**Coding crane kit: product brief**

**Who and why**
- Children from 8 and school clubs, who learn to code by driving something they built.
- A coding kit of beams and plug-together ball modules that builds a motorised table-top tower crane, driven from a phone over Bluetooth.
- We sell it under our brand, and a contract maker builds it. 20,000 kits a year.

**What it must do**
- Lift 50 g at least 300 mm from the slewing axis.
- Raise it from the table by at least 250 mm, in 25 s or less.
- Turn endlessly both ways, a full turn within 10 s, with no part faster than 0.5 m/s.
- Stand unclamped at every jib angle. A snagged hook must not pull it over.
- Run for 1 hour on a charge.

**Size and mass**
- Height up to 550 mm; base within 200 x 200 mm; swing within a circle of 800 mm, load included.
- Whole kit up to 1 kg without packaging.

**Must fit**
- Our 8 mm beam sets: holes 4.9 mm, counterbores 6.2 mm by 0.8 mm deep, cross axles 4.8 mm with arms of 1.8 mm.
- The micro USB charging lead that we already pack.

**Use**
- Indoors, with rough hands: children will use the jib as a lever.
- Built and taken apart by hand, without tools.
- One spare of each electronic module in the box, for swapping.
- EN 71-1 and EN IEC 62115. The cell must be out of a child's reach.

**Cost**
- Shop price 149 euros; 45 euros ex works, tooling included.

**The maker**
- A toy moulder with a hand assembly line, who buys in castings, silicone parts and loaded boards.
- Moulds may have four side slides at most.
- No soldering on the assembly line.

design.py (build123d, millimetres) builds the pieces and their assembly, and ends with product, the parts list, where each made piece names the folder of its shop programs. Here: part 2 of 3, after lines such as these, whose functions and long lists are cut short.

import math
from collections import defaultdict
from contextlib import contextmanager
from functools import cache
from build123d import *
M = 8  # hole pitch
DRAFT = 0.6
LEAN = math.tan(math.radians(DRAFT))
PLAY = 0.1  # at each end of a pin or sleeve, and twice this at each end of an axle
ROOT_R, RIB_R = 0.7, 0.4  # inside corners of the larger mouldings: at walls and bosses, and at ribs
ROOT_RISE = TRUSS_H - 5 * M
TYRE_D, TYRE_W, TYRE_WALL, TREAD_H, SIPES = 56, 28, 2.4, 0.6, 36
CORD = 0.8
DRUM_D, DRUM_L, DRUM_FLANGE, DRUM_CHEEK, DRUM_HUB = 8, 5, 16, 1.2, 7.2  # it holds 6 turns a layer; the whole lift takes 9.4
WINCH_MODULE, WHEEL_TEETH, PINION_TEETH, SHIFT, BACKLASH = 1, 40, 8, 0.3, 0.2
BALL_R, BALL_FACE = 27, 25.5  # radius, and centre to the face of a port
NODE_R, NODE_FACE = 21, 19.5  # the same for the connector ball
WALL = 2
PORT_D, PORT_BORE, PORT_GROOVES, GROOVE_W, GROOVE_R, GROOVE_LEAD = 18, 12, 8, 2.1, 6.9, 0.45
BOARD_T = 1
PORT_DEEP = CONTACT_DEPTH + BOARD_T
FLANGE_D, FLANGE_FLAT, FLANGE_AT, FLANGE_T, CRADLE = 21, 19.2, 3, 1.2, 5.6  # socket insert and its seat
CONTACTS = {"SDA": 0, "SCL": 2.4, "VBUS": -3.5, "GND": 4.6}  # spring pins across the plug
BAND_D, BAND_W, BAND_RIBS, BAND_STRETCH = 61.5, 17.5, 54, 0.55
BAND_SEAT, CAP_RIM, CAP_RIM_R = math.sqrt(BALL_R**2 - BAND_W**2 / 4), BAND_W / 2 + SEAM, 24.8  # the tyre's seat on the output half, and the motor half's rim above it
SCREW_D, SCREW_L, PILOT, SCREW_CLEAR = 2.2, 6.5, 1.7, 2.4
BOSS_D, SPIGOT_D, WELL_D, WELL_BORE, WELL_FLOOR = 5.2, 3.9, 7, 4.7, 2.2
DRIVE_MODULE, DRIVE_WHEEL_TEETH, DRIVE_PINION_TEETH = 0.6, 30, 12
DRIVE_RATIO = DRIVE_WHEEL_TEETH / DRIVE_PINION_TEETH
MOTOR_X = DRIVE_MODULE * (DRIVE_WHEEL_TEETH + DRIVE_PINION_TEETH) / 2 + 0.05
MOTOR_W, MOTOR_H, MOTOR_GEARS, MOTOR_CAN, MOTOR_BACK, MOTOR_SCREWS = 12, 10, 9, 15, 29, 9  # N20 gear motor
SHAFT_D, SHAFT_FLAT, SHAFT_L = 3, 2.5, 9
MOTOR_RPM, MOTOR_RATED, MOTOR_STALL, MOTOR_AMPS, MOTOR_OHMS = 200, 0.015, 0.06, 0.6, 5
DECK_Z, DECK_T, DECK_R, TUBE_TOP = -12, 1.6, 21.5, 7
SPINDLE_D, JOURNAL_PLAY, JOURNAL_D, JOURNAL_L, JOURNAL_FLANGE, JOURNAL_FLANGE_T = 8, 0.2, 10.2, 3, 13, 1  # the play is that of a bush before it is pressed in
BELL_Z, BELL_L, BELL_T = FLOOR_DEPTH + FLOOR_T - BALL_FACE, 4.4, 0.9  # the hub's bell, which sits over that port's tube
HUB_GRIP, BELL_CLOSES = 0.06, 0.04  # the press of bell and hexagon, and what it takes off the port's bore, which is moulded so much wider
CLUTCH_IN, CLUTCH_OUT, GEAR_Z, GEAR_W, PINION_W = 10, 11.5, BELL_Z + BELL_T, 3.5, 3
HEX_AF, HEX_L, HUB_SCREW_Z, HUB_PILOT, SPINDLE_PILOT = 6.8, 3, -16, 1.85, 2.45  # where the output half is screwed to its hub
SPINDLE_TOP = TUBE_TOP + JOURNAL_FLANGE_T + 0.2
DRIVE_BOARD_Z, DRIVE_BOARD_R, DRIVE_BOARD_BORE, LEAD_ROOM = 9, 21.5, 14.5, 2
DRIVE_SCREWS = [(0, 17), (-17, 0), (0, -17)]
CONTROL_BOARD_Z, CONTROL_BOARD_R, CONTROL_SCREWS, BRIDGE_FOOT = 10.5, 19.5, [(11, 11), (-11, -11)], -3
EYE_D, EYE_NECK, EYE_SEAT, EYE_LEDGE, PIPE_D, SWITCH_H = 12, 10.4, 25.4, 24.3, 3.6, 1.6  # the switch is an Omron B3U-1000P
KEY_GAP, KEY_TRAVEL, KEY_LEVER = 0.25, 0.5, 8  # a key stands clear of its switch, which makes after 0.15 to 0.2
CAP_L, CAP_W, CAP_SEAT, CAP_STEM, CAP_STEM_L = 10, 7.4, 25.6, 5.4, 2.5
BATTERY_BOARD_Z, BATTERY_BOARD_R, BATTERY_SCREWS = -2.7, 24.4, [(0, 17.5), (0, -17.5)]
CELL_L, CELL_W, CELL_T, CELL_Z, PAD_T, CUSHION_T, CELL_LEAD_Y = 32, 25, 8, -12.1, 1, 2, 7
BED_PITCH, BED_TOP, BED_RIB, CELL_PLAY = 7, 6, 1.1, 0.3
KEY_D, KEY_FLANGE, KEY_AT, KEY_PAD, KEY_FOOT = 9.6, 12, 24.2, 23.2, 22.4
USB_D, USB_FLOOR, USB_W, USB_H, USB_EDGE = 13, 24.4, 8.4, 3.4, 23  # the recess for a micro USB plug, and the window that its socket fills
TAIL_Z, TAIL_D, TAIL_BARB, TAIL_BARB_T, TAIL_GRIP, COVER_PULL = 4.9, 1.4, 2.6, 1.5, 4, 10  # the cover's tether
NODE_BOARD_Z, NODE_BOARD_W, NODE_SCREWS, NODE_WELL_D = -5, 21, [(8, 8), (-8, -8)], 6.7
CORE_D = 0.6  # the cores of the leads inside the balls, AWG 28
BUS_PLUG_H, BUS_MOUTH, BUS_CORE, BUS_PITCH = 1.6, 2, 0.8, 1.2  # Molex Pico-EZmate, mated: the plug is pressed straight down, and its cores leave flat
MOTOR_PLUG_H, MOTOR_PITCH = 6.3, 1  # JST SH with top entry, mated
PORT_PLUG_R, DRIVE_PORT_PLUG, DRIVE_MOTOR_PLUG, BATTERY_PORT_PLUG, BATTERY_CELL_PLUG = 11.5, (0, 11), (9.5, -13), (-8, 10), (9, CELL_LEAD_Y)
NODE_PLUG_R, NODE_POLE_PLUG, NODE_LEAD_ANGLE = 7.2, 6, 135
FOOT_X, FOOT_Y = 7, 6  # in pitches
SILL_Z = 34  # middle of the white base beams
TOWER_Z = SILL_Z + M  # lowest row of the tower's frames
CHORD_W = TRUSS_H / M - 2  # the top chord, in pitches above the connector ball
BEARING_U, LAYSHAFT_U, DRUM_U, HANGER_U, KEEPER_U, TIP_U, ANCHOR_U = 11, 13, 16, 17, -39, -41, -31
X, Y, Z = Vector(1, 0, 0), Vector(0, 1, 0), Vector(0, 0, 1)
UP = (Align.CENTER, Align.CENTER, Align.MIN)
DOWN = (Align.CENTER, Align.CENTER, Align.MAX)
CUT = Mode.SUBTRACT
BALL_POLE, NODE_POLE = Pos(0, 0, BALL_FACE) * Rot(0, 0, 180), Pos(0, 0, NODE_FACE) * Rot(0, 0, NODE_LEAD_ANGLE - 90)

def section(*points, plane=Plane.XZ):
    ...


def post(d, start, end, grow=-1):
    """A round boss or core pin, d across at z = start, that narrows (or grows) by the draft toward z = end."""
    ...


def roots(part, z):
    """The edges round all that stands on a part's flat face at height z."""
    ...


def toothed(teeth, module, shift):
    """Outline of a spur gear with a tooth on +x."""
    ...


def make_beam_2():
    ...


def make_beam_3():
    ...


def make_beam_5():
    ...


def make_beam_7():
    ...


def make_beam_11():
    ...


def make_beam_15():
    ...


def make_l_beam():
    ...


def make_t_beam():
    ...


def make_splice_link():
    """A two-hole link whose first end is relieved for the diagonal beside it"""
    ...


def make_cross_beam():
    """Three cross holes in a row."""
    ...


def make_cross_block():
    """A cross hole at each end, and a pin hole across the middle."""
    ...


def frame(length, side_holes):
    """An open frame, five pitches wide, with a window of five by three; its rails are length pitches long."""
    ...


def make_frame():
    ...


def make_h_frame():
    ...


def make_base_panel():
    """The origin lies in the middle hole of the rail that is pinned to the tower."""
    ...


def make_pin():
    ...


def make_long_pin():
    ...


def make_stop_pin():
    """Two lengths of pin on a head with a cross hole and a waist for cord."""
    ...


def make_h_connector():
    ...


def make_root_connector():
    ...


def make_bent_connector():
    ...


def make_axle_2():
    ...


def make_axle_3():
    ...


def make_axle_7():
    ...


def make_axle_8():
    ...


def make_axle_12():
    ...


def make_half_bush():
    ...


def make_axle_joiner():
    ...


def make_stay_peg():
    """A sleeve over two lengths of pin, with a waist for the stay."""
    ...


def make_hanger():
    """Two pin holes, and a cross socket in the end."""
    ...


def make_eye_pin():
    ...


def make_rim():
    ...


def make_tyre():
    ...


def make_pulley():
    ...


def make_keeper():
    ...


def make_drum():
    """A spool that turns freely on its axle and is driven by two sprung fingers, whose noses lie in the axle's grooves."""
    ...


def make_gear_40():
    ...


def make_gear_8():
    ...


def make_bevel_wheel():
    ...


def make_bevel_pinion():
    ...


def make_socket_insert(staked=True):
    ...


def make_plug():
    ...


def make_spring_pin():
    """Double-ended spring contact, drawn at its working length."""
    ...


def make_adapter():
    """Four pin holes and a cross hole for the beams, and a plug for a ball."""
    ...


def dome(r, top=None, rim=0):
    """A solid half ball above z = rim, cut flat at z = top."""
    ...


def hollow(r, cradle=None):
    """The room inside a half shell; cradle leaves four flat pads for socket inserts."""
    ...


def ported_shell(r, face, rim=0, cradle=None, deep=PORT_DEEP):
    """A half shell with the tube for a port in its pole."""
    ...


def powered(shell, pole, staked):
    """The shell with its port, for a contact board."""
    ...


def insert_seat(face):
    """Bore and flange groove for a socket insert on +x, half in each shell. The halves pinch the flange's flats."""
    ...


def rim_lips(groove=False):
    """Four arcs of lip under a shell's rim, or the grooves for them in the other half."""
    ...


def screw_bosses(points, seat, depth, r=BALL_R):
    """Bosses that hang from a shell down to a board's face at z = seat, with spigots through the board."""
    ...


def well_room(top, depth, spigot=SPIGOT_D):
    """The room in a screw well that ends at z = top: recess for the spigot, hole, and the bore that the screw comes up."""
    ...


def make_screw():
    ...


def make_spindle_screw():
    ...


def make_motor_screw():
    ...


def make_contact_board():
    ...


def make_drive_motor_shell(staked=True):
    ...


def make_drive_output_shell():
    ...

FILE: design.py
def make_drive_tyre():
    r, half, crown = BAND_D / 2, BAND_W / 2, 1.5
    with BuildPart() as tyre:
        with BuildSketch(Plane.XZ) as band:
            with BuildLine():
                Polyline((r - crown, half), (BAND_SEAT - BAND_STRETCH, half), (BAND_SEAT - BAND_STRETCH, -half), (r - crown, -half))
                ThreePointArc((r - crown, -half), (r, 0), (r - crown, half))
            make_face()
            fillet(band.vertices().group_by(Axis.X)[-1], 1.2)
        revolve()
        with BuildPart(mode=Mode.PRIVATE) as groove:
            with BuildSketch(Plane.XZ):
                with BuildLine():
                    Polyline((r - crown - 0.6, half), (r + 1, half), (r + 1, -half), (r - crown - 0.6, -half))
                    ThreePointArc((r - crown - 0.6, -half), (r - 0.9, 0), (r - crown - 0.6, half))
                make_face()
            extrude(amount=0.8, both=True)
        with PolarLocations(0, BAND_RIBS):
            add(groove.part, mode=CUT)
    return tyre.part


def make_drive_carrier():
    deck, bore = DECK_Z + DECK_T, JOURNAL_D / 2 - 0.04
    with BuildPart() as carrier:
        with Locations((0, 0, DECK_Z)):
            Cylinder(DECK_R, DECK_T, align=UP)
        add(post(JOURNAL_FLANGE + 0.6, deck, TUBE_TOP))
        with Locations(DRIVE_SCREWS):
            add(post(WELL_D, DRIVE_BOARD_Z, deck, grow=1))
        with BuildSketch(Plane.XY.offset(deck)):  # ribs from the tube to the screw posts
            with PolarLocations(10, 3, 90, 270):
                Rectangle(8.6, 1.4)
        extrude(amount=14, taper=DRAFT)
        fillet([edge for edge in carrier.edges(Select.NEW) if edge.bounding_box().size.Z > 1], ROOT_R + 0.1)
        fillet(roots(carrier, deck), ROOT_R)
        with BuildSketch(Plane.XY.offset(deck)):  # the motor settles between the cheeks' root radii
            with Locations([(MOTOR_X, side * (MOTOR_W / 2 + RIB_R + 0.7)) for side in (1, -1)]):
                Rectangle(MOTOR_H - 2, 1.4)
        extrude(amount=6, taper=DRAFT)
        fillet([edge for edge in roots(carrier, deck) if edge.center().X > MOTOR_X - MOTOR_H / 2], RIB_R)
        revolve(section((0, DECK_Z), (bore + 0.3, DECK_Z), (bore, DECK_Z + 0.3), (bore, DECK_Z + JOURNAL_L), (bore - 0.5, DECK_Z + JOURNAL_L),
                        (bore - 0.3, TUBE_TOP - JOURNAL_L), (bore, TUBE_TOP - JOURNAL_L), (bore, TUBE_TOP - 0.3), (bore + 0.3, TUBE_TOP), (0, TUBE_TOP)), mode=CUT)
        with Locations(DRIVE_SCREWS):
            add(well_room(DRIVE_BOARD_Z, DRIVE_BOARD_Z - DECK_Z), mode=CUT)
        with BuildSketch(Plane.XY.offset(DECK_Z)):
            with Locations((MOTOR_X, 0)):
                Circle(2.05)  # pilot for the N20 motor's boss
                with GridLocations(M, MOTOR_SCREWS, 1, 2):
                    Circle(0.95)
        extrude(amount=DECK_T, mode=CUT)
    return carrier.part


def make_journal():
    bore, r = (SPINDLE_D + JOURNAL_PLAY) / 2, JOURNAL_D / 2
    with BuildPart() as bush:
        revolve(section((bore + 0.3, -JOURNAL_FLANGE_T), (JOURNAL_FLANGE / 2, -JOURNAL_FLANGE_T), (JOURNAL_FLANGE / 2, 0), (r, 0), (r, JOURNAL_L - 0.3),
                        (bore, JOURNAL_L - 0.3), (bore, 0.3 - JOURNAL_FLANGE_T)))
    return bush.part


def make_output_hub():
    """Die cast. Its bell is pressed over the tube of the output half's port and takes the tilting moment."""
    shoulder, r, rim = DECK_Z - JOURNAL_FLANGE_T - 0.1, SPINDLE_D / 2, BELL_Z - BELL_L
    seat = (PORT_D + 0.1 - HUB_GRIP) / 2 - (BALL_FACE - 1 + BELL_Z) * LEAN
    mouth, bell = seat + (BELL_L - 0.3) * LEAN, PORT_D / 2 + BELL_T + 0.1
    with BuildPart() as hub:
        revolve(section((0, BELL_Z), (seat, BELL_Z), (mouth, rim + 0.3), (mouth + 0.3, rim), (bell, rim), (bell, GEAR_Z - 0.12), (CLUTCH_IN / 2, GEAR_Z), (CLUTCH_IN / 2, shoulder - 0.3),
                        (CLUTCH_IN / 2 - 0.3, shoulder), (r, shoulder), (r, SPINDLE_TOP - 0.4), (r - 0.4, SPINDLE_TOP), (0, SPINDLE_TOP)))
        with Locations((0, 0, shoulder)):  # two flats keep the parting line off the journals
            with PolarLocations(r - 0.1, 2):
                Box(1, M, 3 * M, align=(Align.MIN, Align.CENTER, Align.MIN), mode=CUT)
        with BuildSketch(Plane.XY.offset(BELL_Z)):
            RegularPolygon((HEX_AF - HUB_GRIP) / 2, 6, major_radius=False)
        extrude(amount=HEX_L, mode=CUT)
        add(post(HUB_PILOT, BELL_Z + HEX_L, HUB_SCREW_Z + SCREW_L + 2), mode=CUT)
        add(post(SPINDLE_PILOT, SPINDLE_TOP, HUB_SCREW_Z + SCREW_L + 2), mode=CUT)
    return hub.part


def make_clutch_ring():
    """Corrugated steel ring, drawn as its envelope"""
    with BuildPart() as ring:
        Cylinder(CLUTCH_OUT / 2 + 0.01, GEAR_W, align=UP)
        Hole(CLUTCH_IN / 2 - 0.01)
    return ring.part


def make_output_wheel():
    with BuildPart() as wheel:
        extrude(toothed(DRIVE_WHEEL_TEETH, DRIVE_MODULE, -SHIFT), GEAR_W)
        with Locations((0, 0, GEAR_W)):
            CounterSinkHole(CLUTCH_OUT / 2, CLUTCH_OUT / 2 + 0.3, counter_sink_angle=90)
    return wheel.part


def d_shaft(grip=0):
    with BuildSketch() as sketch:
        Circle((SHAFT_D - grip) / 2)
        with Locations((0, SHAFT_FLAT - SHAFT_D / 2 - grip / 2)):
            Rectangle(SHAFT_D, SHAFT_D, align=(Align.CENTER, Align.MIN), mode=CUT)
    return sketch.sketch


def make_motor_pinion():
    with BuildPart() as pinion:
        extrude(toothed(DRIVE_PINION_TEETH, DRIVE_MODULE, SHIFT), PINION_W)
        extrude(d_shaft(0.08), GEAR_W, mode=CUT)
        revolve(section((0, 0), (SHAFT_D / 2 + 0.3, 0), (0, SHAFT_D / 2 + 0.3)), mode=CUT)
    return pinion.part


def make_thrust_washer():
    with BuildPart() as washer:
        Cylinder(5.5, 0.8, align=UP)
        Hole(1.85)
    return washer.part


def make_gear_motor():
    end = -MOTOR_GEARS - MOTOR_CAN
    with BuildPart() as motor:
        Box(MOTOR_W, MOTOR_H, 1.5, align=DOWN)  # front plate
        with Locations((0, 0, 1 - MOTOR_GEARS)):
            Box(MOTOR_W, MOTOR_H, 1, align=DOWN)
        with Locations([(side * (MOTOR_W / 2 - 1.1), side * (1.1 - MOTOR_H / 2), -0.5) for side in (1, -1)]):
            Cylinder(1, MOTOR_GEARS - 1, align=DOWN)  # posts between the plates
        with Locations((-1.8, -1.8, 0.8 - MOTOR_GEARS)):
            Cylinder(2.9, 3.2, align=UP)  # the middle gears
        Cylinder(2, 0.8, align=UP)
        Cylinder(SHAFT_D / 2 + 0.03, 4, mode=CUT)
        with GridLocations(MOTOR_SCREWS, M, 2, 1):
            Cylinder(0.8, 4, mode=CUT)
        with BuildSketch(Plane.XY.offset(-MOTOR_GEARS)):
            Circle(MOTOR_W / 2)
            Rectangle(MOTOR_W + 1, MOTOR_H, mode=Mode.INTERSECT)
        extrude(amount=-MOTOR_CAN)
        with Locations((0, 0, end)):
            Cylinder(2.5, 1, align=DOWN)
            Cylinder(0.5, 4, align=DOWN)
        with Locations((0, 0, end - 1)):
            Box(MOTOR_W, MOTOR_H, 1, align=DOWN)  # board with two Hall sensors
        with Locations((0, 0, -MOTOR_BACK)):
            Cylinder(3, 2, align=UP)  # magnet disc
    return motor.part


def make_motor_shaft():
    with BuildPart() as shaft:
        with Locations((0, 0, -4.5)):
            Cylinder(SHAFT_D / 2, SHAFT_L + 4.5, align=UP)
            Cylinder(3.3, 2.8, align=UP)  # the last gear
        with Locations((0, SHAFT_FLAT - SHAFT_D / 2, 1)):
            Box(SHAFT_D, SHAFT_D, SHAFT_L, align=(Align.CENTER, Align.MIN, Align.MIN), mode=CUT)
    return shaft.part


def make_drive_board():
    with BuildPart() as board:
        with BuildSketch() as outline:
            Circle(DRIVE_BOARD_R)
            Circle(DRIVE_BOARD_BORE / 2, mode=CUT)
            with Locations((0, 0), (0, -LEAD_ROOM)):  # for the motor, and for its lead beside it
                Rectangle(DRIVE_BOARD_R + 1, MOTOR_W + 1.4, align=(Align.MIN, Align.CENTER), mode=CUT)
            with Locations(DRIVE_SCREWS):
                Circle(SPIGOT_D / 2 + 0.15, mode=CUT)
        extrude(amount=BOARD_T)
    return board.part


# ================================================================ Controller ball


def controller_shell():
    """A half with four cradles, and the fine seams that run from its pole to each port."""
    with BuildPart() as shell:
        add(dome(BALL_R))
        for plane, axis in ((Plane.XY, Axis.X), (Plane.YX, Axis.Y)):
            revolve(section((0, BALL_R - 0.2), (0.5, BALL_R + 0.3), (-0.5, BALL_R + 0.3), plane=plane), axis, mode=CUT)
        add(hollow(BALL_R, BALL_FACE - CRADLE), mode=CUT)
        with PolarLocations(0, 4):
            add(insert_seat(BALL_FACE), mode=CUT)
    return shell.part


def make_controller_front():
    with BuildPart() as shell:
        add(controller_shell())
        add(rim_lips(groove=True), mode=CUT)
        add(screw_bosses(CONTROL_SCREWS, CONTROL_BOARD_Z + BOARD_T, 8.5))
        add(post(EYE_D + 3, EYE_SEAT, EYE_LEDGE))
        revolve(section((0, EYE_LEDGE), (EYE_NECK / 2, EYE_LEDGE), (EYE_NECK / 2, EYE_SEAT), (EYE_D / 2 + 0.3, EYE_SEAT), (EYE_D / 2 + 0.3, BALL_R), (0, BALL_R)), mode=CUT)
    return shell.part


def make_controller_rear():
    end = -BRIDGE_FOOT - 1
    with BuildPart() as shell:
        add(controller_shell())
        add(rim_lips())
        add(post(WELL_D + 0.2, end, CAP_SEAT, grow=1))
        add(well_room(-end, BALL_R, BOSS_D - 0.5), rotation=(180, 0, 0), mode=CUT)
        with BuildSketch(Plane.XY.offset(CAP_SEAT)):
            SlotOverall(CAP_L + 0.2, CAP_W + 0.2)
        extrude(amount=WALL, mode=CUT)
        with Locations((0, 0, CAP_SEAT)):
            Cylinder(CAP_STEM / 2, CAP_STEM_L, align=DOWN, mode=CUT)
    return shell.part


def make_controller_bridge():
    """It clamps the board to the front half, and takes the one screw of the rear half."""
    under, span = CONTROL_BOARD_Z - WELL_FLOOR, math.dist(*CONTROL_SCREWS)
    with BuildPart() as bridge:
        with BuildSketch(Plane.XY.offset(under)):
            SlotCenterToCenter(span, WELL_D - 0.4, rotation=45)
        extrude(amount=WELL_FLOOR)
        add(post(BOSS_D - 0.5, BRIDGE_FOOT, under, grow=1))
        with BuildSketch(Plane.XY.offset(under).reverse()):
            Rectangle(span - WELL_D, 1.3, rotation=-45)
        extrude(amount=3)
        add(post(PILOT + 0.05, BRIDGE_FOOT, under - 1), mode=CUT)
        with Locations(CONTROL_SCREWS):
            add(well_room(CONTROL_BOARD_Z, 1), mode=CUT)
    return bridge.part


def make_eye_key():
    """Its groove grips the shell; the crown gives way under a finger, and the light pipe presses the switch."""
    r, neck, foot = EYE_D / 2, EYE_NECK / 2 + 0.05, EYE_LEDGE - 0.8
    with BuildPart() as key:
        revolve(section((PIPE_D / 2 - 0.05, BALL_R), (r, BALL_R), (r, EYE_SEAT), (neck, EYE_SEAT), (neck, EYE_LEDGE), (r - 0.2, EYE_LEDGE), (neck, foot),
                        (neck - 1, foot), (neck - 1.1, EYE_SEAT + 0.4), (PIPE_D / 2 - 0.05, EYE_SEAT + 0.4)))
        add(dome(BALL_R), mode=Mode.INTERSECT)
        for angle in (-55, 125):  # an arc above the lamp, and one below
            plane = Plane.XZ.rotated((0, 0, angle))
            revolve(section((r - 0.9, BALL_R), (r - 0.3, BALL_R), (r - 0.3, BALL_R - 0.85), (r - 0.9, BALL_R - 0.75), plane=plane), revolution_arc=110, mode=CUT)
    return key.part


def make_light_pipe():
    foot, collar, r = CONTROL_BOARD_Z + BOARD_T + SWITCH_H + KEY_GAP, EYE_SEAT + 0.4, PIPE_D / 2
    with BuildPart() as pipe:
        revolve(section((0, foot), (r - 0.4, foot), (r - 0.2, collar - 1), (r + 0.8, collar - 1), (r + 0.8, collar), (r, collar), (r, BALL_R - 0.1), (0, BALL_R)))
    return pipe.part


def make_screw_cap():
    with BuildPart() as cap:
        with BuildSketch(Plane.XY.offset(CAP_SEAT)):
            SlotOverall(CAP_L, CAP_W)
        extrude(amount=WALL)
        add(dome(BALL_R + 0.1), mode=Mode.INTERSECT)
        with Locations((0, 0, CAP_SEAT)):
            Cylinder(CAP_STEM / 2 + 0.14, CAP_STEM_L - 0.2, align=DOWN)
            Cylinder(CAP_STEM / 2 - 1.1, CAP_STEM_L, align=DOWN, mode=CUT)
    return cap.part


def make_controller_board():
    with BuildPart() as board:
        with BuildSketch():
            Circle(CONTROL_BOARD_R)
            with Locations(CONTROL_SCREWS):
                Circle(SPIGOT_D / 2 + 0.15, mode=CUT)
        extrude(amount=BOARD_T)
    return board.part


# ================================================================ Battery ball


def seam_pads():
    """A flat pad on +x for the key's groove, and one on -x that walls off the USB recess."""
    with BuildPart() as pads:
        add(dome(BALL_R - WALL / 2))
        extrude(section((KEY_PAD, 0), (BALL_R, 0), (BALL_R, BALL_R), (KEY_PAD - BALL_R * LEAN, BALL_R)), BALL_R, both=True, mode=Mode.INTERSECT)
        mirror(about=Plane.YZ)
    return pads.part


def key_and_usb_openings(window):
    """On the seam: the key's bore and groove on +x; on -x the recess for a micro USB plug, with this half's share of the socket's window."""
    with BuildPart() as recess:
        with Locations((-BALL_R, 0)):
            Cylinder(USB_D / 2, M, rotation=(0, 90, 0))
        extrude(section((-USB_FLOOR, 0), (-USB_FLOOR - M * LEAN, M), (-BALL_R - 1, M), (-BALL_R - 1, 0)), M, both=True, mode=Mode.INTERSECT)
    with BuildPart() as rooms:
        revolve(section((KEY_PAD - 1, 0), (KEY_PAD - 1, KEY_D / 2), (KEY_AT, KEY_D / 2), (KEY_AT + 0.05, KEY_FLANGE / 2), (KEY_AT + 0.85, KEY_FLANGE / 2), (KEY_AT + 0.9, KEY_D / 2),
                        (BALL_R + 1, KEY_D / 2), (BALL_R + 1, 0), plane=Plane.XY), Axis.X)
        add(recess.part)
        with Locations((-USB_FLOOR, 0)):
            Box(4, USB_W, window, align=UP)
    return rooms.part


def make_battery_port_shell(staked=True):
    top = -BATTERY_BOARD_Z - BOARD_T
    with BuildPart() as wells:
        with Locations(BATTERY_SCREWS):
            add(post(WELL_D, -top, BALL_R, grow=1))
        add(dome(BALL_R - WALL / 2, rim=-top), mode=Mode.INTERSECT)
    with BuildPart() as shell:
        add(ported_shell(BALL_R, BALL_FACE))
        add([seam_pads(), wells.part])
        add([key_and_usb_openings(USB_H - top - 0.3), rim_lips(groove=True)], mode=CUT)
        with Locations((-USB_FLOOR, 0, TAIL_Z)):  # the cover's tether slides in this hole
            Cylinder(TAIL_D / 2 + PLAY, 4, rotation=(0, 90, 0), mode=CUT)
        with Locations(BATTERY_SCREWS):
            add(well_room(top, BALL_R), rotation=(180, 0, 0), mode=CUT)
    return powered(shell.part, BALL_POLE, staked)


def make_battery_cell_shell():
    root = BED_RIB / 2 + (BALL_R - BED_TOP) * LEAN
    with BuildPart() as bed:  # a grid of ribs under the cell, which rise as stops on its four sides
        for plane, count in ((Plane.XZ, 5), (Plane.YZ, 4)):
            for at in ((k - (count - 1) / 2) * BED_PITCH for k in range(count)):
                extrude(section((at - BED_RIB / 2, BED_TOP), (at + BED_RIB / 2, BED_TOP), (at + root, BALL_R), (at - root, BALL_R), plane=plane), BALL_R, both=True)
        with BuildSketch(Plane.XY.offset(PAD_T - CELL_Z).reverse()):
            Rectangle(CELL_L + 2 * CELL_PLAY, CELL_W + 2 * CELL_PLAY)
        extrude(amount=M, taper=-DRAFT, mode=CUT)
        add(dome(BALL_R - WALL / 2), mode=Mode.INTERSECT)
    with BuildPart() as shell:
        add(dome(BALL_R))
        add(hollow(BALL_R), mode=CUT)
        add([seam_pads(), rim_lips(), bed.part])
        with Locations(BATTERY_SCREWS):
            Cylinder(PILOT / 2 + 0.2, BALL_R / 2, align=UP, mode=CUT)
        add(screw_bosses(BATTERY_SCREWS, -BATTERY_BOARD_Z, 13))
        add(key_and_usb_openings(0.3 - BATTERY_BOARD_Z - BOARD_T), mode=CUT)
    return shell.part


def make_power_key():
    """Its flange is trapped between the shells; the crown gives way, and the stem presses the switch."""
    r, crown = KEY_D / 2 + 0.05, BALL_R - 1
    with BuildPart() as key:
        revolve(section((0, KEY_FOOT), (1.5, KEY_FOOT), (1.6, crown), (r - 1.1, crown - 0.2), (r - 1, KEY_AT), (KEY_FLANGE / 2 - 0.1, KEY_AT), (KEY_FLANGE / 2 - 0.1, KEY_AT + 0.9),
                        (r, KEY_AT + 0.9), (r, BALL_R + 1), (1.4, BALL_R + 1), (1.2, BALL_R - 0.2), (0, BALL_R - 0.2)))
        add(dome(BALL_R + 0.2), mode=Mode.INTERSECT)
    return key.part


def make_usb_cover():
    """It is pressed into its recess, and pulls out on a tether whose flat barb stays behind the wall. The end beyond the barb is gripped to draw it through."""
    under, r, barb = USB_FLOOR + 0.1, USB_D / 2, KEY_PAD - COVER_PULL - 0.1
    nose = barb - 2.5
    with BuildPart() as tail:
        revolve(section((0, under), (TAIL_D / 2, under), (TAIL_D / 2, barb), (TAIL_BARB / 2, barb), (TAIL_BARB / 2, barb - 0.5), (TAIL_D / 2, nose),
                        (TAIL_D / 2 - 0.1, nose - TAIL_GRIP), (0, nose - TAIL_GRIP)))
        Box(TAIL_BARB_T, M, BALL_R, align=UP, mode=Mode.INTERSECT)
    with BuildPart() as cover:
        revolve(section((0, under), (r - 0.2, under), (r + 0.15, under + 0.4), (r + 0.15, BALL_R + 1), (0, BALL_R + 1)))
        add(dome(BALL_R + 0.1), mode=Mode.INTERSECT)
        with Locations((0, TAIL_Z)):
            add(tail.part)
        with Locations((0, -r - 0.3, BALL_R - 0.5)):
            Box(USB_D, 2, 2, mode=CUT)  # nail notch
    return cover.part


def make_cell():
    with BuildPart() as cell:
        Box(CELL_L, CELL_W, CELL_T, align=UP)
        fillet(cell.edges().filter_by(Axis.X), 2)
    return cell.part


def make_cell_pad():
    with BuildPart() as pad:
        Box(CELL_L - 2, CELL_W - 2, PAD_T, align=DOWN)
    return pad.part


def make_cell_cushion():
    """Drawn free."""
    with BuildPart() as cushion:
        Box(CELL_L - M, CELL_W - M, CUSHION_T, align=UP)
    return cushion.part


def make_battery_board():
    with BuildPart() as board:
        with BuildSketch():
            Circle(BATTERY_BOARD_R)
            with Locations((KEY_PAD - 0.6, 0)):
                Rectangle(M, 2 * BALL_R, align=(Align.MIN, Align.CENTER), mode=CUT)
            with Locations((-USB_EDGE, 0)):
                Rectangle(M, 2 * BALL_R, align=(Align.MAX, Align.CENTER), mode=CUT)
            with Locations((CELL_L / 2 + 6, CELL_LEAD_Y + 3.5)):
                RectangleRounded(10, 11, 1, mode=CUT)  # the cell's lead comes up here
            with Locations(BATTERY_SCREWS):
                Circle(SPIGOT_D / 2 + 0.15, mode=CUT)
        extrude(amount=BOARD_T)
    return board.part


# ================================================================ Connector ball


def connector_shell():
    with BuildPart() as shell:
        add(ported_shell(NODE_R, NODE_FACE, cradle=NODE_FACE - CRADLE))
        with PolarLocations(0, 4):
            add(insert_seat(NODE_FACE), mode=CUT)
    return shell.part


def make_connector_top(staked=True):
    with BuildPart() as shell:
        add(connector_shell())
        add(screw_bosses(NODE_SCREWS, NODE_BOARD_Z + BOARD_T, 13, NODE_R))
    return powered(shell.part, NODE_POLE, staked)


def make_connector_bottom(staked=True):
    """Two screws come up through it and the board, and draw the top half down on the sockets."""
    with BuildPart() as wells:
        with Locations(NODE_SCREWS):
            add(post(NODE_WELL_D, -NODE_BOARD_Z, NODE_R, grow=1))
        add(dome(NODE_R - WALL / 2), mode=Mode.INTERSECT)
    with BuildPart() as shell:
        add([connector_shell(), wells.part])
        with Locations(NODE_SCREWS):
            add(well_room(NODE_BOARD_Z, NODE_R), rotation=(180, 0, 0), mode=CUT)
    return powered(shell.part, NODE_POLE, staked)


def make_connector_board():
    with BuildPart() as board:
        with BuildSketch():
            RectangleRounded(NODE_BOARD_W, NODE_BOARD_W, 2)
            with Locations(NODE_SCREWS):
                Circle(NODE_WELL_D / 2)
                Circle(SPIGOT_D / 2 + 0.15, mode=CUT)
            with Locations(Rot(0, 0, NODE_LEAD_ANGLE) * Pos(NODE_BOARD_W / 2, 0)):  # the lead of the top pole comes up past this corner
                Rectangle(M, 2 * M, align=(Align.MIN, Align.CENTER), mode=CUT)
        extrude(amount=BOARD_T)
    return board.part


def make_cord_winding():
    with BuildPart() as winding:
        with BuildSketch(Plane.XZ):
            with Locations((DRUM_D / 2 + CORD / 2, 0)):
                RectangleRounded(CORD, DRUM_L // CORD * CORD, 0.3)
        revolve()
    return winding.part


# ================================================================ The pieces

YELLOW, WHITE, GREY, DARK, BLACK = "#f7c600 plastic", "#f3f1ec plastic", "#b4b8ba plastic", "#585d60 plastic", "#1d1d20 plastic"
RED, BLUE, TAN = "#d21c20 plastic", "#1f4c9c plastic", "#dccda6 plastic"
ABS, POM = "ABS", "acetal (POM)"

MADE = {  # name: function, material, finish
    "Yellow beam 2": (make_beam_2, ABS, YELLOW), "Black beam 2": (make_beam_2, ABS, BLACK), "Red beam 2": (make_beam_2, ABS, RED), "Grey beam 2": (make_beam_2, ABS, GREY),
    "Yellow beam 3": (make_beam_3, ABS, YELLOW), "Grey beam 5": (make_beam_5, ABS, GREY),
    "Yellow beam 7": (make_beam_7, ABS, YELLOW), "Grey beam 7": (make_beam_7, ABS, GREY), "Dark beam 7": (make_beam_7, ABS, DARK),
    "Yellow beam 11": (make_beam_11, ABS, YELLOW), "Dark beam 11": (make_beam_11, ABS, DARK), "White beam 15": (make_beam_15, ABS, WHITE),
    "Dark L beam": (make_l_beam, ABS, DARK), "Grey L beam": (make_l_beam, ABS, GREY), "T beam": (make_t_beam, ABS, BLACK),
    "Splice link": (make_splice_link, ABS, YELLOW), "Cross beam": (make_cross_beam, ABS, YELLOW), "Cross block": (make_cross_block, ABS, BLACK),
    "Frame": (make_frame, ABS, GREY), "H frame": (make_h_frame, ABS, GREY), "Base panel": (make_base_panel, ABS, BLACK),
    "Black pin": (make_pin, POM, BLACK), "Blue pin": (make_pin, POM, BLUE),
    "Long black pin": (make_long_pin, POM, BLACK), "Long blue pin": (make_long_pin, POM, BLUE), "Long grey pin": (make_long_pin, POM, GREY),
    "Red stop pin": (make_stop_pin, POM, RED), "Yellow stop pin": (make_stop_pin, POM, YELLOW),
    "H connector": (make_h_connector, POM, GREY), "Root connector": (make_root_connector, POM, GREY), "Bent connector": (make_bent_connector, POM, GREY),
    "Axle 2": (make_axle_2, POM, RED), "Axle 3": (make_axle_3, POM, TAN), "Axle 7": (make_axle_7, POM, GREY), "Black axle 7": (make_axle_7, POM, BLACK),
    "Axle 8": (make_axle_8, POM, BLACK), "Axle 12": (make_axle_12, POM, BLACK), "Half bush": (make_half_bush, ABS, YELLOW), "Black half bush": (make_half_bush, ABS, BLACK),
    "Red joiner": (make_axle_joiner, ABS, RED), "Yellow joiner": (make_axle_joiner, ABS, YELLOW), "Black joiner": (make_axle_joiner, ABS, BLACK),
    "Stay peg": (make_stay_peg, ABS, BLACK), "Black hanger": (make_hanger, ABS, BLACK), "Grey hanger": (make_hanger, ABS, GREY), "Eye pin": (make_eye_pin, POM, RED),
    "Rim": (make_rim, ABS, GREY), "Tyre": (make_tyre, "TPE", "black rubber"),
    "Pulley": (make_pulley, ABS, GREY), "Keeper pulley": (make_keeper, ABS, GREY), "Drum": (make_drum, POM, DARK),
    "Gear 40": (make_gear_40, POM, GREY), "Gear 8": (make_gear_8, "PA6", DARK), "Bevel wheel": (make_bevel_wheel, POM, DARK), "Bevel pinion": (make_bevel_pinion, "PA6", TAN),
    "Ball adapter": (make_adapter, "PC", DARK), "Plug": (make_plug, "PC", DARK), "Socket insert": (make_socket_insert, "PC", "#3c3f42 plastic"),

    "Drive motor shell": (make_drive_motor_shell, ABS, YELLOW), "Drive output shell": (make_drive_output_shell, ABS, WHITE), "Drive tyre": (make_drive_tyre, "TPE", "#7b7e80 plastic"),
    "Drive carrier": (make_drive_carrier, ABS, WHITE), "Journal bush": (make_journal, POM, BLACK), "Output hub": (make_output_hub, "zinc", "zinc"),
    "Output wheel": (make_output_wheel, POM, WHITE), "Motor pinion": (make_motor_pinion, "PA6", TAN),
    "Controller front shell": (make_controller_front, ABS, WHITE), "Controller rear shell": (make_controller_rear, ABS, WHITE), "Controller bridge": (make_controller_bridge, ABS, WHITE),
    "Eye key": (make_eye_key, "silicone", WHITE), "Light pipe": (make_light_pipe, "PC", "#202226 plastic"), "Screw cap": (make_screw_cap, "TPE", "#8a8d90 plastic"),
    "Battery port shell": (make_battery_port_shell, ABS, YELLOW), "Battery cell shell": (make_battery_cell_shell, ABS, WHITE),
    "Power key": (make_power_key, "silicone", "#a0a3a5 plastic"), "USB cover": (make_usb_cover, "TPE", "#a0a3a5 plastic"),
    "Connector top shell": (make_connector_top, ABS, YELLOW), "Connector bottom shell": (make_connector_bottom, ABS, WHITE),
    "Contact board": (make_contact_board, "FR4", BLACK), "Drive board": (make_drive_board, "FR4", "green"), "Controller board": (make_controller_board, "FR4", "green"),
    "Battery board": (make_battery_board, "FR4", "green"), "Connector board": (make_connector_board, "FR4", "green"),
}
STAKED = ("Socket insert", "Drive motor shell", "Battery port shell", "Connector top shell", "Connector bottom shell")
MOTOR = f"micro metal gear motor N20, 3 V, {MOTOR_RPM} rpm, 50:1 gearbox, Hall encoder"
BOUGHT = {
    "Gear motor": (make_gear_motor, {"bought": MOTOR, "material": "steel", "finish": "zinc steel", "grams": 10,
                                     "threads": [{"male": False, "d": 1.6, "pitch": 0.35, "from": [x, 0, 0], "to": [x, 0, -1.5]} for x in (-MOTOR_SCREWS / 2, MOTOR_SCREWS / 2)]}),
    "Motor shaft": (make_motor_shaft, {"bought": MOTOR, "material": "steel", "finish": "steel", "grams": 1.2}),
    "Clutch ring": (make_clutch_ring, {"bought": "tolerance ring 10 x 11.5 x 3.5, torque limiter, slips at 0.2 N m", "material": "stainless steel", "finish": "steel", "grams": 0.2}),
    "Thrust washer": (make_thrust_washer, {"bought": "large or penny washer ISO7093 M3.5, 11 x 0.8, zinc steel", "material": "steel", "finish": "zinc steel", "grams": 0.5}),
    "Screw": (make_screw, {"bought": "TAPPING 2.2x6.5"}), "Spindle screw": (make_spindle_screw, {"bought": "TAPPING 2.9x6.5"}), "Motor screw": (make_motor_screw, {"bought": "ISO7045 M1.6x3"}),
    "Spring pin": (make_spring_pin, {"bought": "double-ended spring contact pin 1.4 x 17, working length 15.8, 2 A, barbed barrel", "material": "brass", "finish": "gold", "grams": 0.12}),
    "Cell": (make_cell, {"bought": "lithium polymer pouch cell 802530, 3.7 V, 0.6 Ah, 2 A, with protection board, thermistor and plug", "material": "foil pouch, lithium polymer", "finish": "silver foil", "grams": 12}),
    "Cell pad": (make_cell_pad, {"bought": "double-sided foam tape, 1 mm", "material": "foam", "finish": "black", "grams": 0.1}),
    "Cell cushion": (make_cell_cushion, {"bought": "self-adhesive EVA foam, 2 mm", "material": "foam", "finish": "black", "grams": 0.1}),
    "Cord winding": (make_cord_winding, {"bought": "braided polyester cord 0.8 mm, wound on the drum", "material": "polyester cord", "finish": "black", "grams": 0.1, "flexible": True}),
}

# Middles of each piece's pin holes, and of each pin's lengths, in pitches. A split end snaps into the hole that it meets; a plain length grips it.
row = lambda n: [(k, 0, 0) for k in range(n)]
HOLES = {
    make_beam_2: row(2), make_splice_link: row(2), make_hanger: row(2), make_beam_3: row(3), make_beam_7: row(7), make_beam_11: row(11), make_beam_15: row(15),
    make_l_beam: row(5) + [(0, 1, 0), (0, 2, 0)], make_t_beam: row(3) + [(0, 1, 0), (0, -1, 0)], make_stay_peg: [(0, 0, 0.5)],
    make_frame: [(x, y, 0) for x in range(-3, 4) for y in range(-2, 3) if abs(x) == 3 or abs(y) == 2],
    make_h_connector: [(-1, 0, 0), (1, 0, 0)], make_root_connector: [(-1, 0, 0), (1, 0, 0)], make_adapter: [(x, y, 0) for x in (-1, 1) for y in (-1, 1)],
    make_base_panel: [(-3, 0, 0), (3, 0, 0), (-FOOT_X, 3, -1), (FOOT_X, 3, -1)],
}
SPLIT_ENDS = {
    make_pin: [(-0.5, 0, 0), (0.5, 0, 0)], make_long_pin: [(-0.5, 0, 0), (1.5, 0, 0)], make_stop_pin: [(1.5, 0, 0)],
    make_h_connector: [(x, y, 0) for x in (-1, 1) for y in (-1, 1)], make_root_connector: [(x, y, 0) for x in (-1, 1) for y in (-1 - ROOT_RISE / M, 1)],
    make_bent_connector: [(0, -1, 0), (2, -1, 0), (-1, 0, 0), (-1, 2, 0)],
}
PLAIN_LENGTHS = {make_long_pin: [(0.5, 0, 0)], make_stop_pin: [(0.5, 0, 0)]}


# ================================================================ Building instructions


def on(x, y, z, along=X, up=Z):
    """A place on the grid, in pitches; the piece's x points along, and its z up."""
    return Location(Plane((x * M, y * M, z * M), along, up))


class Kit:
    """Notes each copy as it is put on: its place, its body, what holds it, and the way it comes from."""

    def __init__(self):
        self.places, self.bodies, self.copies = defaultdict(list), defaultdict(list), {}
        self.joins, self.order, self.cables, self.limbs, self.frame, self.body = [], [], [], [], Location(), "base"

    def point(self, *p):
        return [round(v, 3) for v in (self.frame * Pos(*p)).position]

    def way(self, v):
        return [round(c, 5) for c in (self.frame * Pos(v)).position - self.frame.position]

    def step(self, names, way, travel=12):
        if isinstance(way, list):
            self.order.append({"put": names, "path": [self.way(move) for move in way]})
        elif isinstance(way, str):
            self.order.append({"put": names, "in_place": way})
        else:
            self.order.append({"put": names, **({"from": self.way(way), "travel": travel} if way else {})})

    def note(self, piece, place, body=None, **joins):
        self.places[piece].append(self.frame * place)
        name = f"{piece}-{len(self.places[piece])}"
        self.copies[name] = (piece, self.places[piece][-1], body or self.body)
        self.bodies[body or self.body].append(name)
        self.joins += [[name, other, how] for how, others in joins.items() for other in (others if isinstance(others, list) else [others])]
        return name

    def put(self, piece, places, way=None, travel=12, body=None, **joins):
        names = [self.note(piece, place, body, **joins) for place in (places if isinstance(places, list) else [places])]
        self.step(names, way, travel)
        return names if isinstance(places, list) else names[0]

    def pins(self, piece, points, way, travel=18):
        """Pins with their collars at the points; their long ends go in first."""
        return self.put(piece, [on(*p, -way, X if way.Z else Z) for p in points], way, travel)

    @contextmanager
    def within(self, frame=Location(), body=None):
        before = self.frame, self.body
        self.frame, self.body = self.frame * frame, body or self.body
        yield
        self.frame, self.body = before

    @contextmanager
    def group(self, name, way, travel=20):
        outer, self.order = self.order, []
        yield
        name = f"{name} {len(self.copies)}"
        self.order = outer + [{"group": name, "steps": self.order}]
        self.step(["@" + name], way, travel)

    def cable(self, d, finish, *through):
        """Points are (place, direction), or (place, direction, body)."""
        self.cables.append({"d": d, "finish": finish, "through": [[body[0] if body else self.body, self.point(*p), self.way(Vector(way).normalized())] for p, way, *body in through]})

    def lead(self, colours, across, *through, pitch=BUS_PITCH):
        """Cores side by side, with a plug at each end. Each lead is long enough to be plugged in while its ball is open."""
        for k, colour in enumerate(colours):
            self.cable(CORE_D, f"{colour} pvc", *[(Vector(p) + across * pitch * (k - (len(colours) - 1) / 2), way) for p, way in through])

    def key(self, copy, place, r, foot, crown, *carried):
        """The crown of a rubber key, which gives way under a finger. It sinks straight in"""
        with self.within(place):
            self.limbs.append({"name": copy.lower(), "of": copy, "box": [[-r, -r, foot], [r, r, BALL_R + 1]], "at": self.point(-KEY_LEVER, 0, crown), "axis": self.way(Y),
                               "range": [0, round(math.degrees(KEY_TRAVEL / KEY_LEVER), 1)], "with": list(carried)})

    def pinned(self):
        def spots(table):
            return [(name, tuple(round(v * 2) for v in (place * Pos(Vector(p) * M)).position + Vector(0.013, 0.013, 0.013)))
                    for name, (piece, place, _) in self.copies.items() if piece in MADE for p in table.get(MADE[piece][0], [])]
        holes = {spot: name for name, spot in spots(HOLES)}
        return [[*pair, how] for how, table in (("snap", SPLIT_ENDS), ("press", PLAIN_LENGTHS))
                for pair in dict.fromkeys((name, holes[spot]) for name, spot in spots(table) if spot in holes)]


FLIP = Rot(180, 0, 0)
BUS, MOTOR_LEAD = ("red", "black", "yellow", "white"), ("red", "orange", "green", "blue", "black", "brown")


def wheel(kit, place, way, axle=None, travel=40):
    with kit.within(place), kit.group("wheel", way, travel):
        rim = kit.put("Rim", Location(), **({"press": axle} if axle else {}))
        kit.put("Tyre", Location(), Z, 30, press=rim)  # stretched on
    return rim


def contact_board(kit, face, host):
    board = kit.put("Contact board", face * Pos(0, 0, -PORT_DEEP), -Plane(face).z_dir, 8)
    kit.joins.append([host, board, "stake"])


def socket_inserts(kit, face, shell):
    """They are solvent-bonded into the lower half, so that they neither turn nor rock."""
    inserts = []
    for way in (X, Y, -X, -Y):
        place = Location(Plane(way * face, Z.cross(way), way))
        with kit.group("socket", Z, 25):
            inserts.append(kit.put("Socket insert", place, glue=shell))
            contact_board(kit, place, inserts[-1])
    return inserts


def plug(kit, place, socket):
    """A double plug whose lower end goes into the socket. Its barbs lie on x, in the plane of the jib."""
    with kit.within(place * Rot(0, 0, 90)), kit.group("plug", Z, 14):
        body = kit.put("Plug", Location(), snap=socket)
        kit.put("Spring pin", [Pos(x, 0) for x in CONTACTS.values()], Z, 18, press=body)
    return body


def drive_ball(kit, output_body, rotor_body, tyre, turn=0):
    """The motor half lies at +z, in the present body; the output half stands turned against it."""
    motor_at = Location(Plane((MOTOR_X, 0, DECK_Z + DECK_T), Y, -Z))
    rotor_at, output_at = motor_at * Rot(0, 0, turn * DRIVE_RATIO), Rot(0, 0, turn)
    got = {"port": kit.put("Drive motor shell", Location())}
    contact_board(kit, BALL_POLE, got["port"])
    with kit.group("gear train", -Z, 30):
        carrier = kit.put("Drive carrier", Location())
        kit.put("Journal bush", Pos(0, 0, DECK_Z), -Z, press=carrier)
        kit.put("Journal bush", Pos(0, 0, TUBE_TOP) * FLIP, Z, press=carrier)
        got["motor"], got["shaft"] = kit.note("Gear motor", motor_at), kit.note("Motor shaft", rotor_at, rotor_body)
        kit.step([got["motor"], got["shaft"]], Z, 30)
        kit.put("Motor screw", [Pos(MOTOR_X, side * MOTOR_SCREWS / 2, DECK_Z) * FLIP for side in (1, -1)], -Z)
        got["pinion"] = kit.put("Motor pinion", rotor_at * Pos(0, 0, DECK_Z + DECK_T - GEAR_Z - GEAR_W + 0.2), -Z, body=rotor_body, press=got["shaft"])
        with kit.within(output_at, output_body):
            with kit.group("hub", -Z, 30):
                hub = kit.put("Output hub", Location())
                ring = kit.put("Clutch ring", Pos(0, 0, GEAR_Z), Z, 30, press=hub)  # it slips when a hand forces the ball round
                got["wheel"] = kit.put("Output wheel", Pos(0, 0, GEAR_Z + GEAR_W) * Rot(0, 0, 180 / DRIVE_WHEEL_TEETH) * FLIP, Z, 30, press=ring)
            kit.put("Thrust washer", Pos(0, 0, SPINDLE_TOP), Z)
            kit.put("Spindle screw", Pos(0, 0, SPINDLE_TOP + 0.8), Z)
        kit.put("Drive board", Pos(0, 0, DRIVE_BOARD_Z), Z, 20)  # its leads are plugged in here
    kit.put("Screw", [Pos(x, y, DRIVE_BOARD_Z - WELL_FLOOR) * FLIP for x, y in DRIVE_SCREWS], -Z, 30)
    got["output"] = kit.put("Drive output shell", output_at * FLIP, -Z, 25, output_body, press=hub)
    kit.put("Screw", output_at * Pos(0, 0, HUB_SCREW_Z) * FLIP, -Z, 20, output_body)
    if tyre:
        kit.put("Drive tyre", FLIP, -Z, 40, output_body, press=got["output"])  # stretched on
    (px, py), (mx, my), encoder = DRIVE_PORT_PLUG, DRIVE_MOTOR_PLUG, DECK_Z + DECK_T + MOTOR_GEARS + MOTOR_CAN + 1.5
    pole, board, over_screw = BALL_FACE - PORT_DEEP - BUS_CORE, DRIVE_BOARD_Z + BOARD_T + BUS_CORE, SPINDLE_TOP + 4.4
    kit.lead(BUS, X, ((0, -BUS_MOUTH, pole), -Y), ((0, -11, pole), -Y), ((0, -13.1, (pole + over_screw) / 2), -Z), ((0, -11, over_screw), Y), ((0, 3, over_screw), Y),
             ((px, py - BUS_MOUTH, board), Y))
    slot = -MOTOR_W / 2 - 1.9
    kit.lead(MOTOR_LEAD, X, ((MOTOR_X, -MOTOR_W / 2, encoder), -Y), ((MOTOR_X, slot, encoder - 1.9), -Z), ((MOTOR_X, slot, 6), -Z), ((mx + 1.5, slot, -1), -Z),
             ((mx + 0.5, (slot + my) / 2, -3.5), -Y), ((mx, my, -1), Z), ((mx, my, DRIVE_BOARD_Z - MOTOR_PLUG_H), Z), pitch=MOTOR_PITCH)
    return got | {"at": kit.point(0, 0, 0), "rotor": kit.point(MOTOR_X, 0, 0), "axis": kit.way(Z)}


def controller_ball(kit):
    """The eye lies at +z."""
    with kit.within(FLIP):
        with kit.within(FLIP):
            front = kit.put("Controller front shell", Location())
            with kit.group("key", Z):
                key = kit.put("Eye key", Location(), snap=front)
                pipe = kit.put("Light pipe", Location(), -Z, press=key)
            kit.key(key, Location(), PIPE_D / 2 + 1.1, CONTROL_BOARD_Z, EYE_SEAT + 0.8, pipe)
            kit.put("Controller board", Pos(0, 0, CONTROL_BOARD_Z), -Z, 20)
            kit.put("Controller bridge", Location(), -Z, 20)
            kit.put("Screw", [Pos(x, y, CONTROL_BOARD_Z - WELL_FLOOR) * FLIP for x, y in CONTROL_SCREWS], -Z, 20)
        inserts = socket_inserts(kit, BALL_FACE, front)
        rear = kit.put("Controller rear shell", Location(), Z, 20)
        kit.put("Screw", Pos(0, 0, WELL_FLOOR - BRIDGE_FOOT - 1), Z, 35)
        kit.put("Screw cap", Location(), Z, press=rear)
    port, mouth, board = BALL_FACE - PORT_DEEP - BUS_CORE, PORT_PLUG_R - BUS_MOUTH, CONTROL_BOARD_Z - BUS_CORE
    fall = mouth - 2.2
    for angle in range(0, 360, 90):
        with kit.within(Rot(0, 0, angle)):
            kit.lead(BUS, Y, ((port, 0, -BUS_MOUTH), -Z), ((port, 0, -4), -Z), (((port + fall) / 2, 0, -4 - (port - fall) / 2), -X), ((fall, 0, -4), Z),
                     ((fall, 0, board - 2.2), Z), ((mouth, 0, board), X))
    return dict(zip(("+x", "-y", "-x", "+y"), inserts))


def battery_ball(kit, cover_body):
    """The port lies at +z, the key at +x."""
    cell_shell = kit.put("Battery cell shell", FLIP)
    pad = kit.put("Cell pad", Pos(0, 0, CELL_Z), Z, 20, glue=cell_shell)
    cell = kit.put("Cell", Pos(0, 0, CELL_Z), Z, 20, glue=pad)
    kit.put("Cell cushion", Pos(0, 0, CELL_Z + CELL_T), Z, glue=cell)
    kit.put("Battery board", Pos(0, 0, BATTERY_BOARD_Z), Z)
    kit.key(kit.put("Power key", Rot(0, 90, 0), Z, 15), Rot(0, 90, 0), KEY_D / 4, KEY_FOOT - 1, BALL_R - 0.6)
    with kit.group("port half", Z):
        shell = kit.put("Battery port shell", Location())
        contact_board(kit, BALL_POLE, shell)
        cover = kit.put("USB cover", Location(Plane((0, 0, 0), -Y, -X)), -X, 25, cover_body)  # its barb is pulled through from inside
    kit.put("Screw", [Pos(x, y, BATTERY_BOARD_Z + BOARD_T + WELL_FLOOR) for x, y in BATTERY_SCREWS], Z, 35)
    (px, py), pole, top, x = BATTERY_PORT_PLUG, BALL_FACE - PORT_DEEP - BUS_CORE, BATTERY_BOARD_Z + BOARD_T, CELL_L / 2
    kit.lead(BUS, X, ((0, -BUS_MOUTH, pole), -Y), ((0, -7, pole), -Y), ((-4, -12.5, 9), -Z), ((px, -6, 2.5), Y), ((px, py - BUS_MOUTH, top + BUS_CORE), Y))
    for y, colour in ((CELL_LEAD_Y - 1, "red pvc"), (CELL_LEAD_Y, "yellow pvc"), (CELL_LEAD_Y + 1, "black pvc")):
        kit.cable(0.9, colour, ((x, y, CELL_Z + CELL_T / 2), X), ((x + 3.6, y, BATTERY_BOARD_Z - 1), Z), ((x, y, top + 2.2), -X), ((BATTERY_CELL_PLUG[0] + 4.5, y, top + 2.2), -X))
    # Once it is out, the cover swings aside on its soft tether
    joint = {"name": cover_body, "type": "slide", "on": kit.body, "moves": cover_body, "at": kit.point(-BALL_R, 0, 0), "axis": kit.way(-X), "range": [0, COVER_PULL], "holds_by": [cover, shell]}
    return {"port": shell, "cover": joint}


def connector_ball(kit):
    """The yellow pole lies at +z."""
    under = Rot(0, 0, 90) * FLIP
    bottom = kit.put("Connector bottom shell", under)
    contact_board(kit, under * NODE_POLE, bottom)
    kit.put("Connector board", Pos(0, 0, NODE_BOARD_Z), Z, 20)
    inserts = socket_inserts(kit, NODE_FACE, bottom)
    with kit.group("top half", Z):
        top = kit.put("Connector top shell", Location())
        contact_board(kit, NODE_POLE, top)
    kit.put("Screw", [Pos(x, y, NODE_BOARD_Z - WELL_FLOOR) * FLIP for x, y in NODE_SCREWS], -Z, 25)
    port, mouth, above, below = NODE_FACE - PORT_DEEP - BUS_CORE, NODE_PLUG_R - BUS_MOUTH, NODE_BOARD_Z + BOARD_T + BUS_CORE, NODE_BOARD_Z - BUS_CORE
    fall = mouth - 2
    for angle in range(0, 360, 90):
        with kit.within(Rot(0, 0, angle)):
            kit.lead(BUS, -Y, ((port, 0, BUS_MOUTH), Z), ((port, 0, 5), Z), (((port + fall) / 2, 0, 5 + (port - fall) / 2), -X), ((fall, 0, 5), -Z),
                     ((fall, 0, above + 2), -Z), ((mouth, 0, above), X))
    with kit.within(Rot(0, 0, NODE_LEAD_ANGLE)):
        kit.lead(BUS, -Y, ((BUS_MOUTH, 0, port), X), ((11, 0, port), X), ((13, 0, port - 2), -Z), ((11, 0, port - 4), -X), ((9, 0, port - 4), -X), ((7, 0, port - 6), -Z),
                 ((9, 0, port - 8), X), ((13, 0, port - 12), -Z), ((10.5, 0, below), -X), ((NODE_POLE_PLUG + BUS_MOUTH, 0, below), -X))
        kit.lead(BUS, Y, ((-BUS_MOUTH, 0, -port), -X), ((-10.5, 0, -port), -X), ((-13, 0, (below - port) / 2), Z), ((-10.5, 0, below), X), ((-BUS_MOUTH, 0, below), X))
    return {"+z": top, "-z": bottom, "+x": inserts[0]}


def build_tower(kit):
    """Rows count up from the lowest; the frames stand at x = -3 and 3."""
    def column(x):
        kit.put("Frame", on(x, 0, 3, Z, X))
        for row in (7, 15):
            kit.put("H connector", on(x, 0, row, Y, X), Z)
            kit.put("Frame", on(x, 0, row + 4, Z, X), Z)

    with kit.within(Pos(0, 0, TOWER_Z)):
        column(-3)
        kit.pins("Black pin", [(-3, -2.5, 21)], -Y)
        kit.put("Dark beam 7", on(-3, -3, 21, X, Y), -Y)
        kit.pins("Black pin", [(3, -2.5, 21)], Y)
        with kit.group("column", Y):
            column(3)
        kit.pins("Black pin", [(-3, 2.5, 21), (3, 2.5, 21)], Y)
        kit.put("Dark beam 7", on(-3, 3, 21, X, Y), Y)
        for side, along, outer in ((-1, Vector(0.6, 0, -0.8), "Yellow beam 11"), (1, Vector(-0.6, 0, -0.8), "Dark beam 11")):
            with kit.group("brace", [-side * M * Y, along * 110]):
                kit.put("Yellow beam 11", on(3 * side, side, 19, along, Y))
                kit.pins("Black pin", [(3 * side, 1.5 * side, 19)], side * Y)
            kit.pins("Long black pin", [(-3 * side, 2.5 * side, 11)], side * Y)
            kit.pins("Black pin", [(3 * side, 2.5 * side, 3)], side * Y)
            kit.put(outer, on(3 * side, 3 * side, 3, Vector(-0.6 * side, 0, 0.8), Y), side * Y)
        kit.pins("Black pin", [(-1, -3.5, 21), (1, -3.5, 21)], -Y)
        kit.put("Black beam 2", [on(x, -4, 21, -Z, Y) for x in (-1, 1)], -Y)
        kit.pins("Black pin", [(x, y, 22.5) for x in (-3, 3) for y in (-1, 0, 1)], Z)
        for y in (-1, 0, 1):
            kit.put("Dark beam 7", on(-3, y, 23), Z)
        kit.pins("Black pin", [(x, y, 23.5) for x in (-1, 1) for y in (-1, 1)], Z)
        return kit.put("Ball adapter", on(0, 0, 24), Z)


def build_base(kit):
    for turn in (0, 180):
        with kit.within(Rot(0, 0, turn) * Pos(0, 0, SILL_Z)):
            kit.pins("Black pin", [(-3, 2.5, 2), (3, 2.5, 2)], Y)
            kit.put("Base panel", on(0, 3, 2), Y)
            with kit.group("sill", -Z):
                kit.put("White beam 15", on(-FOOT_X, FOOT_Y, 0))
                stems = kit.pins("Red stop pin", [(x, FOOT_Y, -0.5) for x in (-FOOT_X, FOOT_X)], -Z)
            for x, stem in zip((-FOOT_X, FOOT_X), stems):
                axle = kit.put("Axle 3", on(x, FOOT_Y, -2.15, Z, X), -Z, press=stem)
                wheel(kit, Pos(x * M, FOOT_Y * M, TYRE_W / 2 - SILL_Z), -Z, axle)


def build_jib(kit, got):
    """The truss has its chords in layer 0; the diagonals that rise to the root lie in front of them, the others behind."""
    top, low, sin60 = CHORD_W, -2, math.sin(math.radians(60))
    inward, outward = Vector(0.5, 0, sin60), Vector(-0.5, 0, sin60)
    stay = Vector(math.cos(math.radians(17)), 0, math.sin(math.radians(17)))
    kit.put("White beam 15", on(-23, 0, low, X, Y))
    kit.pins("Long blue pin", [(-11, -0.5, low), (-9, -0.5, low)], -Y)
    kit.pins("Long black pin", [(-18, -0.5, low)], -Y)
    kit.pins("Black pin", [(-12, 0.5, low)], Y)
    kit.put("Yellow beam 7", [on(u, 1, low, outward, Y) for u in (-12, -18)], Y)
    with kit.group("inner chord", -Y):
        kit.put("White beam 15", on(-22, 0, top, X, Y))
        kit.pins("Long blue pin", [(-10, -0.5, top), (-8, -0.5, top)], -Y)
        kit.pins("Long black pin", [(u, -0.5, top) for u in (-15, -21, -22)], -Y)
    kit.put("Yellow beam 2", on(-23, 1, top, X, Y), Y)
    with kit.group("outer chord", -Y):
        kit.put("White beam 15", on(-37, 0, top, X, Y))
        kit.pins("Long black pin", [(-23, -0.5, top), (ANCHOR_U, -0.5, top)], -Y)
        kit.pins("Long blue pin", [(u, -0.5, top) for u in (-27, -35, -37)], -Y)
        kit.pins("Black pin", [(-33, 0.5, top)], Y)
    kit.put("Yellow beam 7", on(-24, 1, low, outward, Y), Y)
    kit.put("Grey beam 7", on(-30, 1, low, outward, Y), Y)
    with kit.group("tip chord", -Y):
        kit.put("Grey beam 7", on(-30, 0, low, X, Y))
        kit.pins("Long black pin", [(-24, -0.5, low)], -Y)
        kit.pins("Long blue pin", [(-30, -0.5, low)], -Y)
    kit.put("Yellow beam 7", [on(u, -1, low, inward, Y) for u in (-18, -24)], -Y)
    kit.put("Grey beam 7", on(-30, -1, low, inward, Y), -Y)
    kit.put("Splice link", on(-22, -1, top, -X, -Y), -Y)
    for side in (-1, 1):
        kit.put("Red beam 2", on(ANCHOR_U, side, top, stay, Y), side * Y)
        kit.put("Grey beam 7", on(TIP_U, side, top, X, Y), side * Y)
        with kit.group("jib root", side * Y):
            kit.put("Frame", on(-8, side, 0, X, Y))
            kit.put("Root connector", on(-9, side, top, X, -Y), Z)
            kit.put("Yellow beam 3", on(-10, side, top + 1), Z)
            kit.put("H connector", on(-4, side, 0, Z, Y), X)
    for u, piece, body in ((KEEPER_U, "Keeper pulley", "keeper"), (TIP_U, "Pulley", "tip pulley")):
        got[body] = kit.put(piece, on(u, 0, top, X, Y), Z, 20, body)
        kit.put("Axle 3", on(u, 0, top, Y, Z), -Y, 30, body, press=got[body])
    return kit.put("Ball adapter", on(-3, 0, 0, Y, X), X)


def build_tail_side(kit, side):
    """The long white beam with all that is pinned to it."""
    out = side * Y
    kit.put("White beam 15", on(4, 4 * side, 0, X, Y))
    kit.pins("Black pin", [(18, 3.5 * side, 0)], -out)
    kit.put("Grey beam 7", on(14, 3 * side, 0, X, Y), -out)
    kit.pins("Long black pin", [(14, 2.5 * side, 0)], -out)
    kit.put("Long black pin", on(HANGER_U, 2.5 * side, 0, -out, Z), -out, 18)
    kit.pins("Yellow stop pin", [(20, 3.5 * side, 0)], out)
    kit.put("Grey beam 2", [on(u, 2 * side, 0, Z, Y) for u in (14, 20)], -out)
    kit.pins("Black pin", [(u, 2.5 * side, 1) for u in (14, 20)], out)
    kit.put("Frame", on(17, 3 * side, 3, X, Y), out)
    kit.pins("Red stop pin", [(18, 3.5 * side, 5)], out)
    return kit.put("Black hanger" if side > 0 else "Grey hanger", on(HANGER_U, side, 0, -Z, Y), -out)


def build_bearing_frame(kit):
    """The hoist ball's axle runs in a cross block, which two axles hold in the middle of a frame."""
    kit.put("Frame", on(BEARING_U, 0, 0, Y, X))
    kit.put("Yellow beam 3", [on(BEARING_U, v, -1, Z, Y) for v in (-2, 2)], X)
    block = kit.put("Cross block", on(BEARING_U, 0, 0, Z, Y), X)
    for w in (-1, 1):
        bushes = kit.put("Black half bush", [on(BEARING_U, v, w, X, Y) for v in (-1.25, 1.25)], X)
        kit.put("Black axle 7", on(BEARING_U, 0, w, Y, Z), -Y, 60, press=[block, *bushes])


def build_winch(kit, got, adapter):
    turned = Rot(0, 1.5 * 360 / WHEEL_TEETH, 0)
    with kit.within(body="hoist output"):
        shaft = kit.put("Axle 3", on(BEARING_U + 0.04, 0, 0), X, 20, press=adapter)
        got["bevel wheel"] = kit.put("Bevel wheel", on(LAYSHAFT_U, 0, 0, Y, X), [10 * X, 40 * Z], press=shaft)
    with kit.within(body="layshaft"):
        got["bevel pinion"] = kit.put("Bevel pinion", on(LAYSHAFT_U, 0, 0, X, -Y), [4 * X, -40 * Z])
        spacer = kit.put("Black joiner", on(LAYSHAFT_U, 2.5, 0, X, Y), -Z, 20)  # it fills the axle from pinion to beam, and takes the teeth's thrust
        shaft = kit.put("Axle 12", on(LAYSHAFT_U, 0, 0, Y, Z), -Y, 100, press=[got["bevel pinion"], spacer])
        for side in (1, -1):
            got["pinion"] = kit.put("Gear 8", on(LAYSHAFT_U, 5 * side, 0, X, side * Y), side * Y, 20, press=shaft)
            kit.put("Half bush", on(LAYSHAFT_U, 5.8 * side, 0, X, Y), side * Y, press=shaft)  # clear of the gear's gate
    with kit.within(on(DRUM_U, 0, 0) * turned, "drum"):
        with kit.group("drum", -Z, 40):
            got["drum"] = kit.put("Drum", on(0, 0, 0, X + Z, Y))  # it runs between the counterweight's hangers
            kit.put("Cord winding", on(0, 0, 0, X, Y), "wound", linked=got["drum"])
        shaft = kit.put("Axle 12", on(0, 0.5, 0, Y, Z), -Y, 100)
        for side in (1, -1):
            got["wheel"] = kit.put("Gear 40", on(0, 5 * side, 0, X, side * Y), side * Y, 20, press=shaft)  # gate outward, off the beam
        kit.put("Half bush", on(0, 5.8, 0, X, Y), Y, press=shaft)
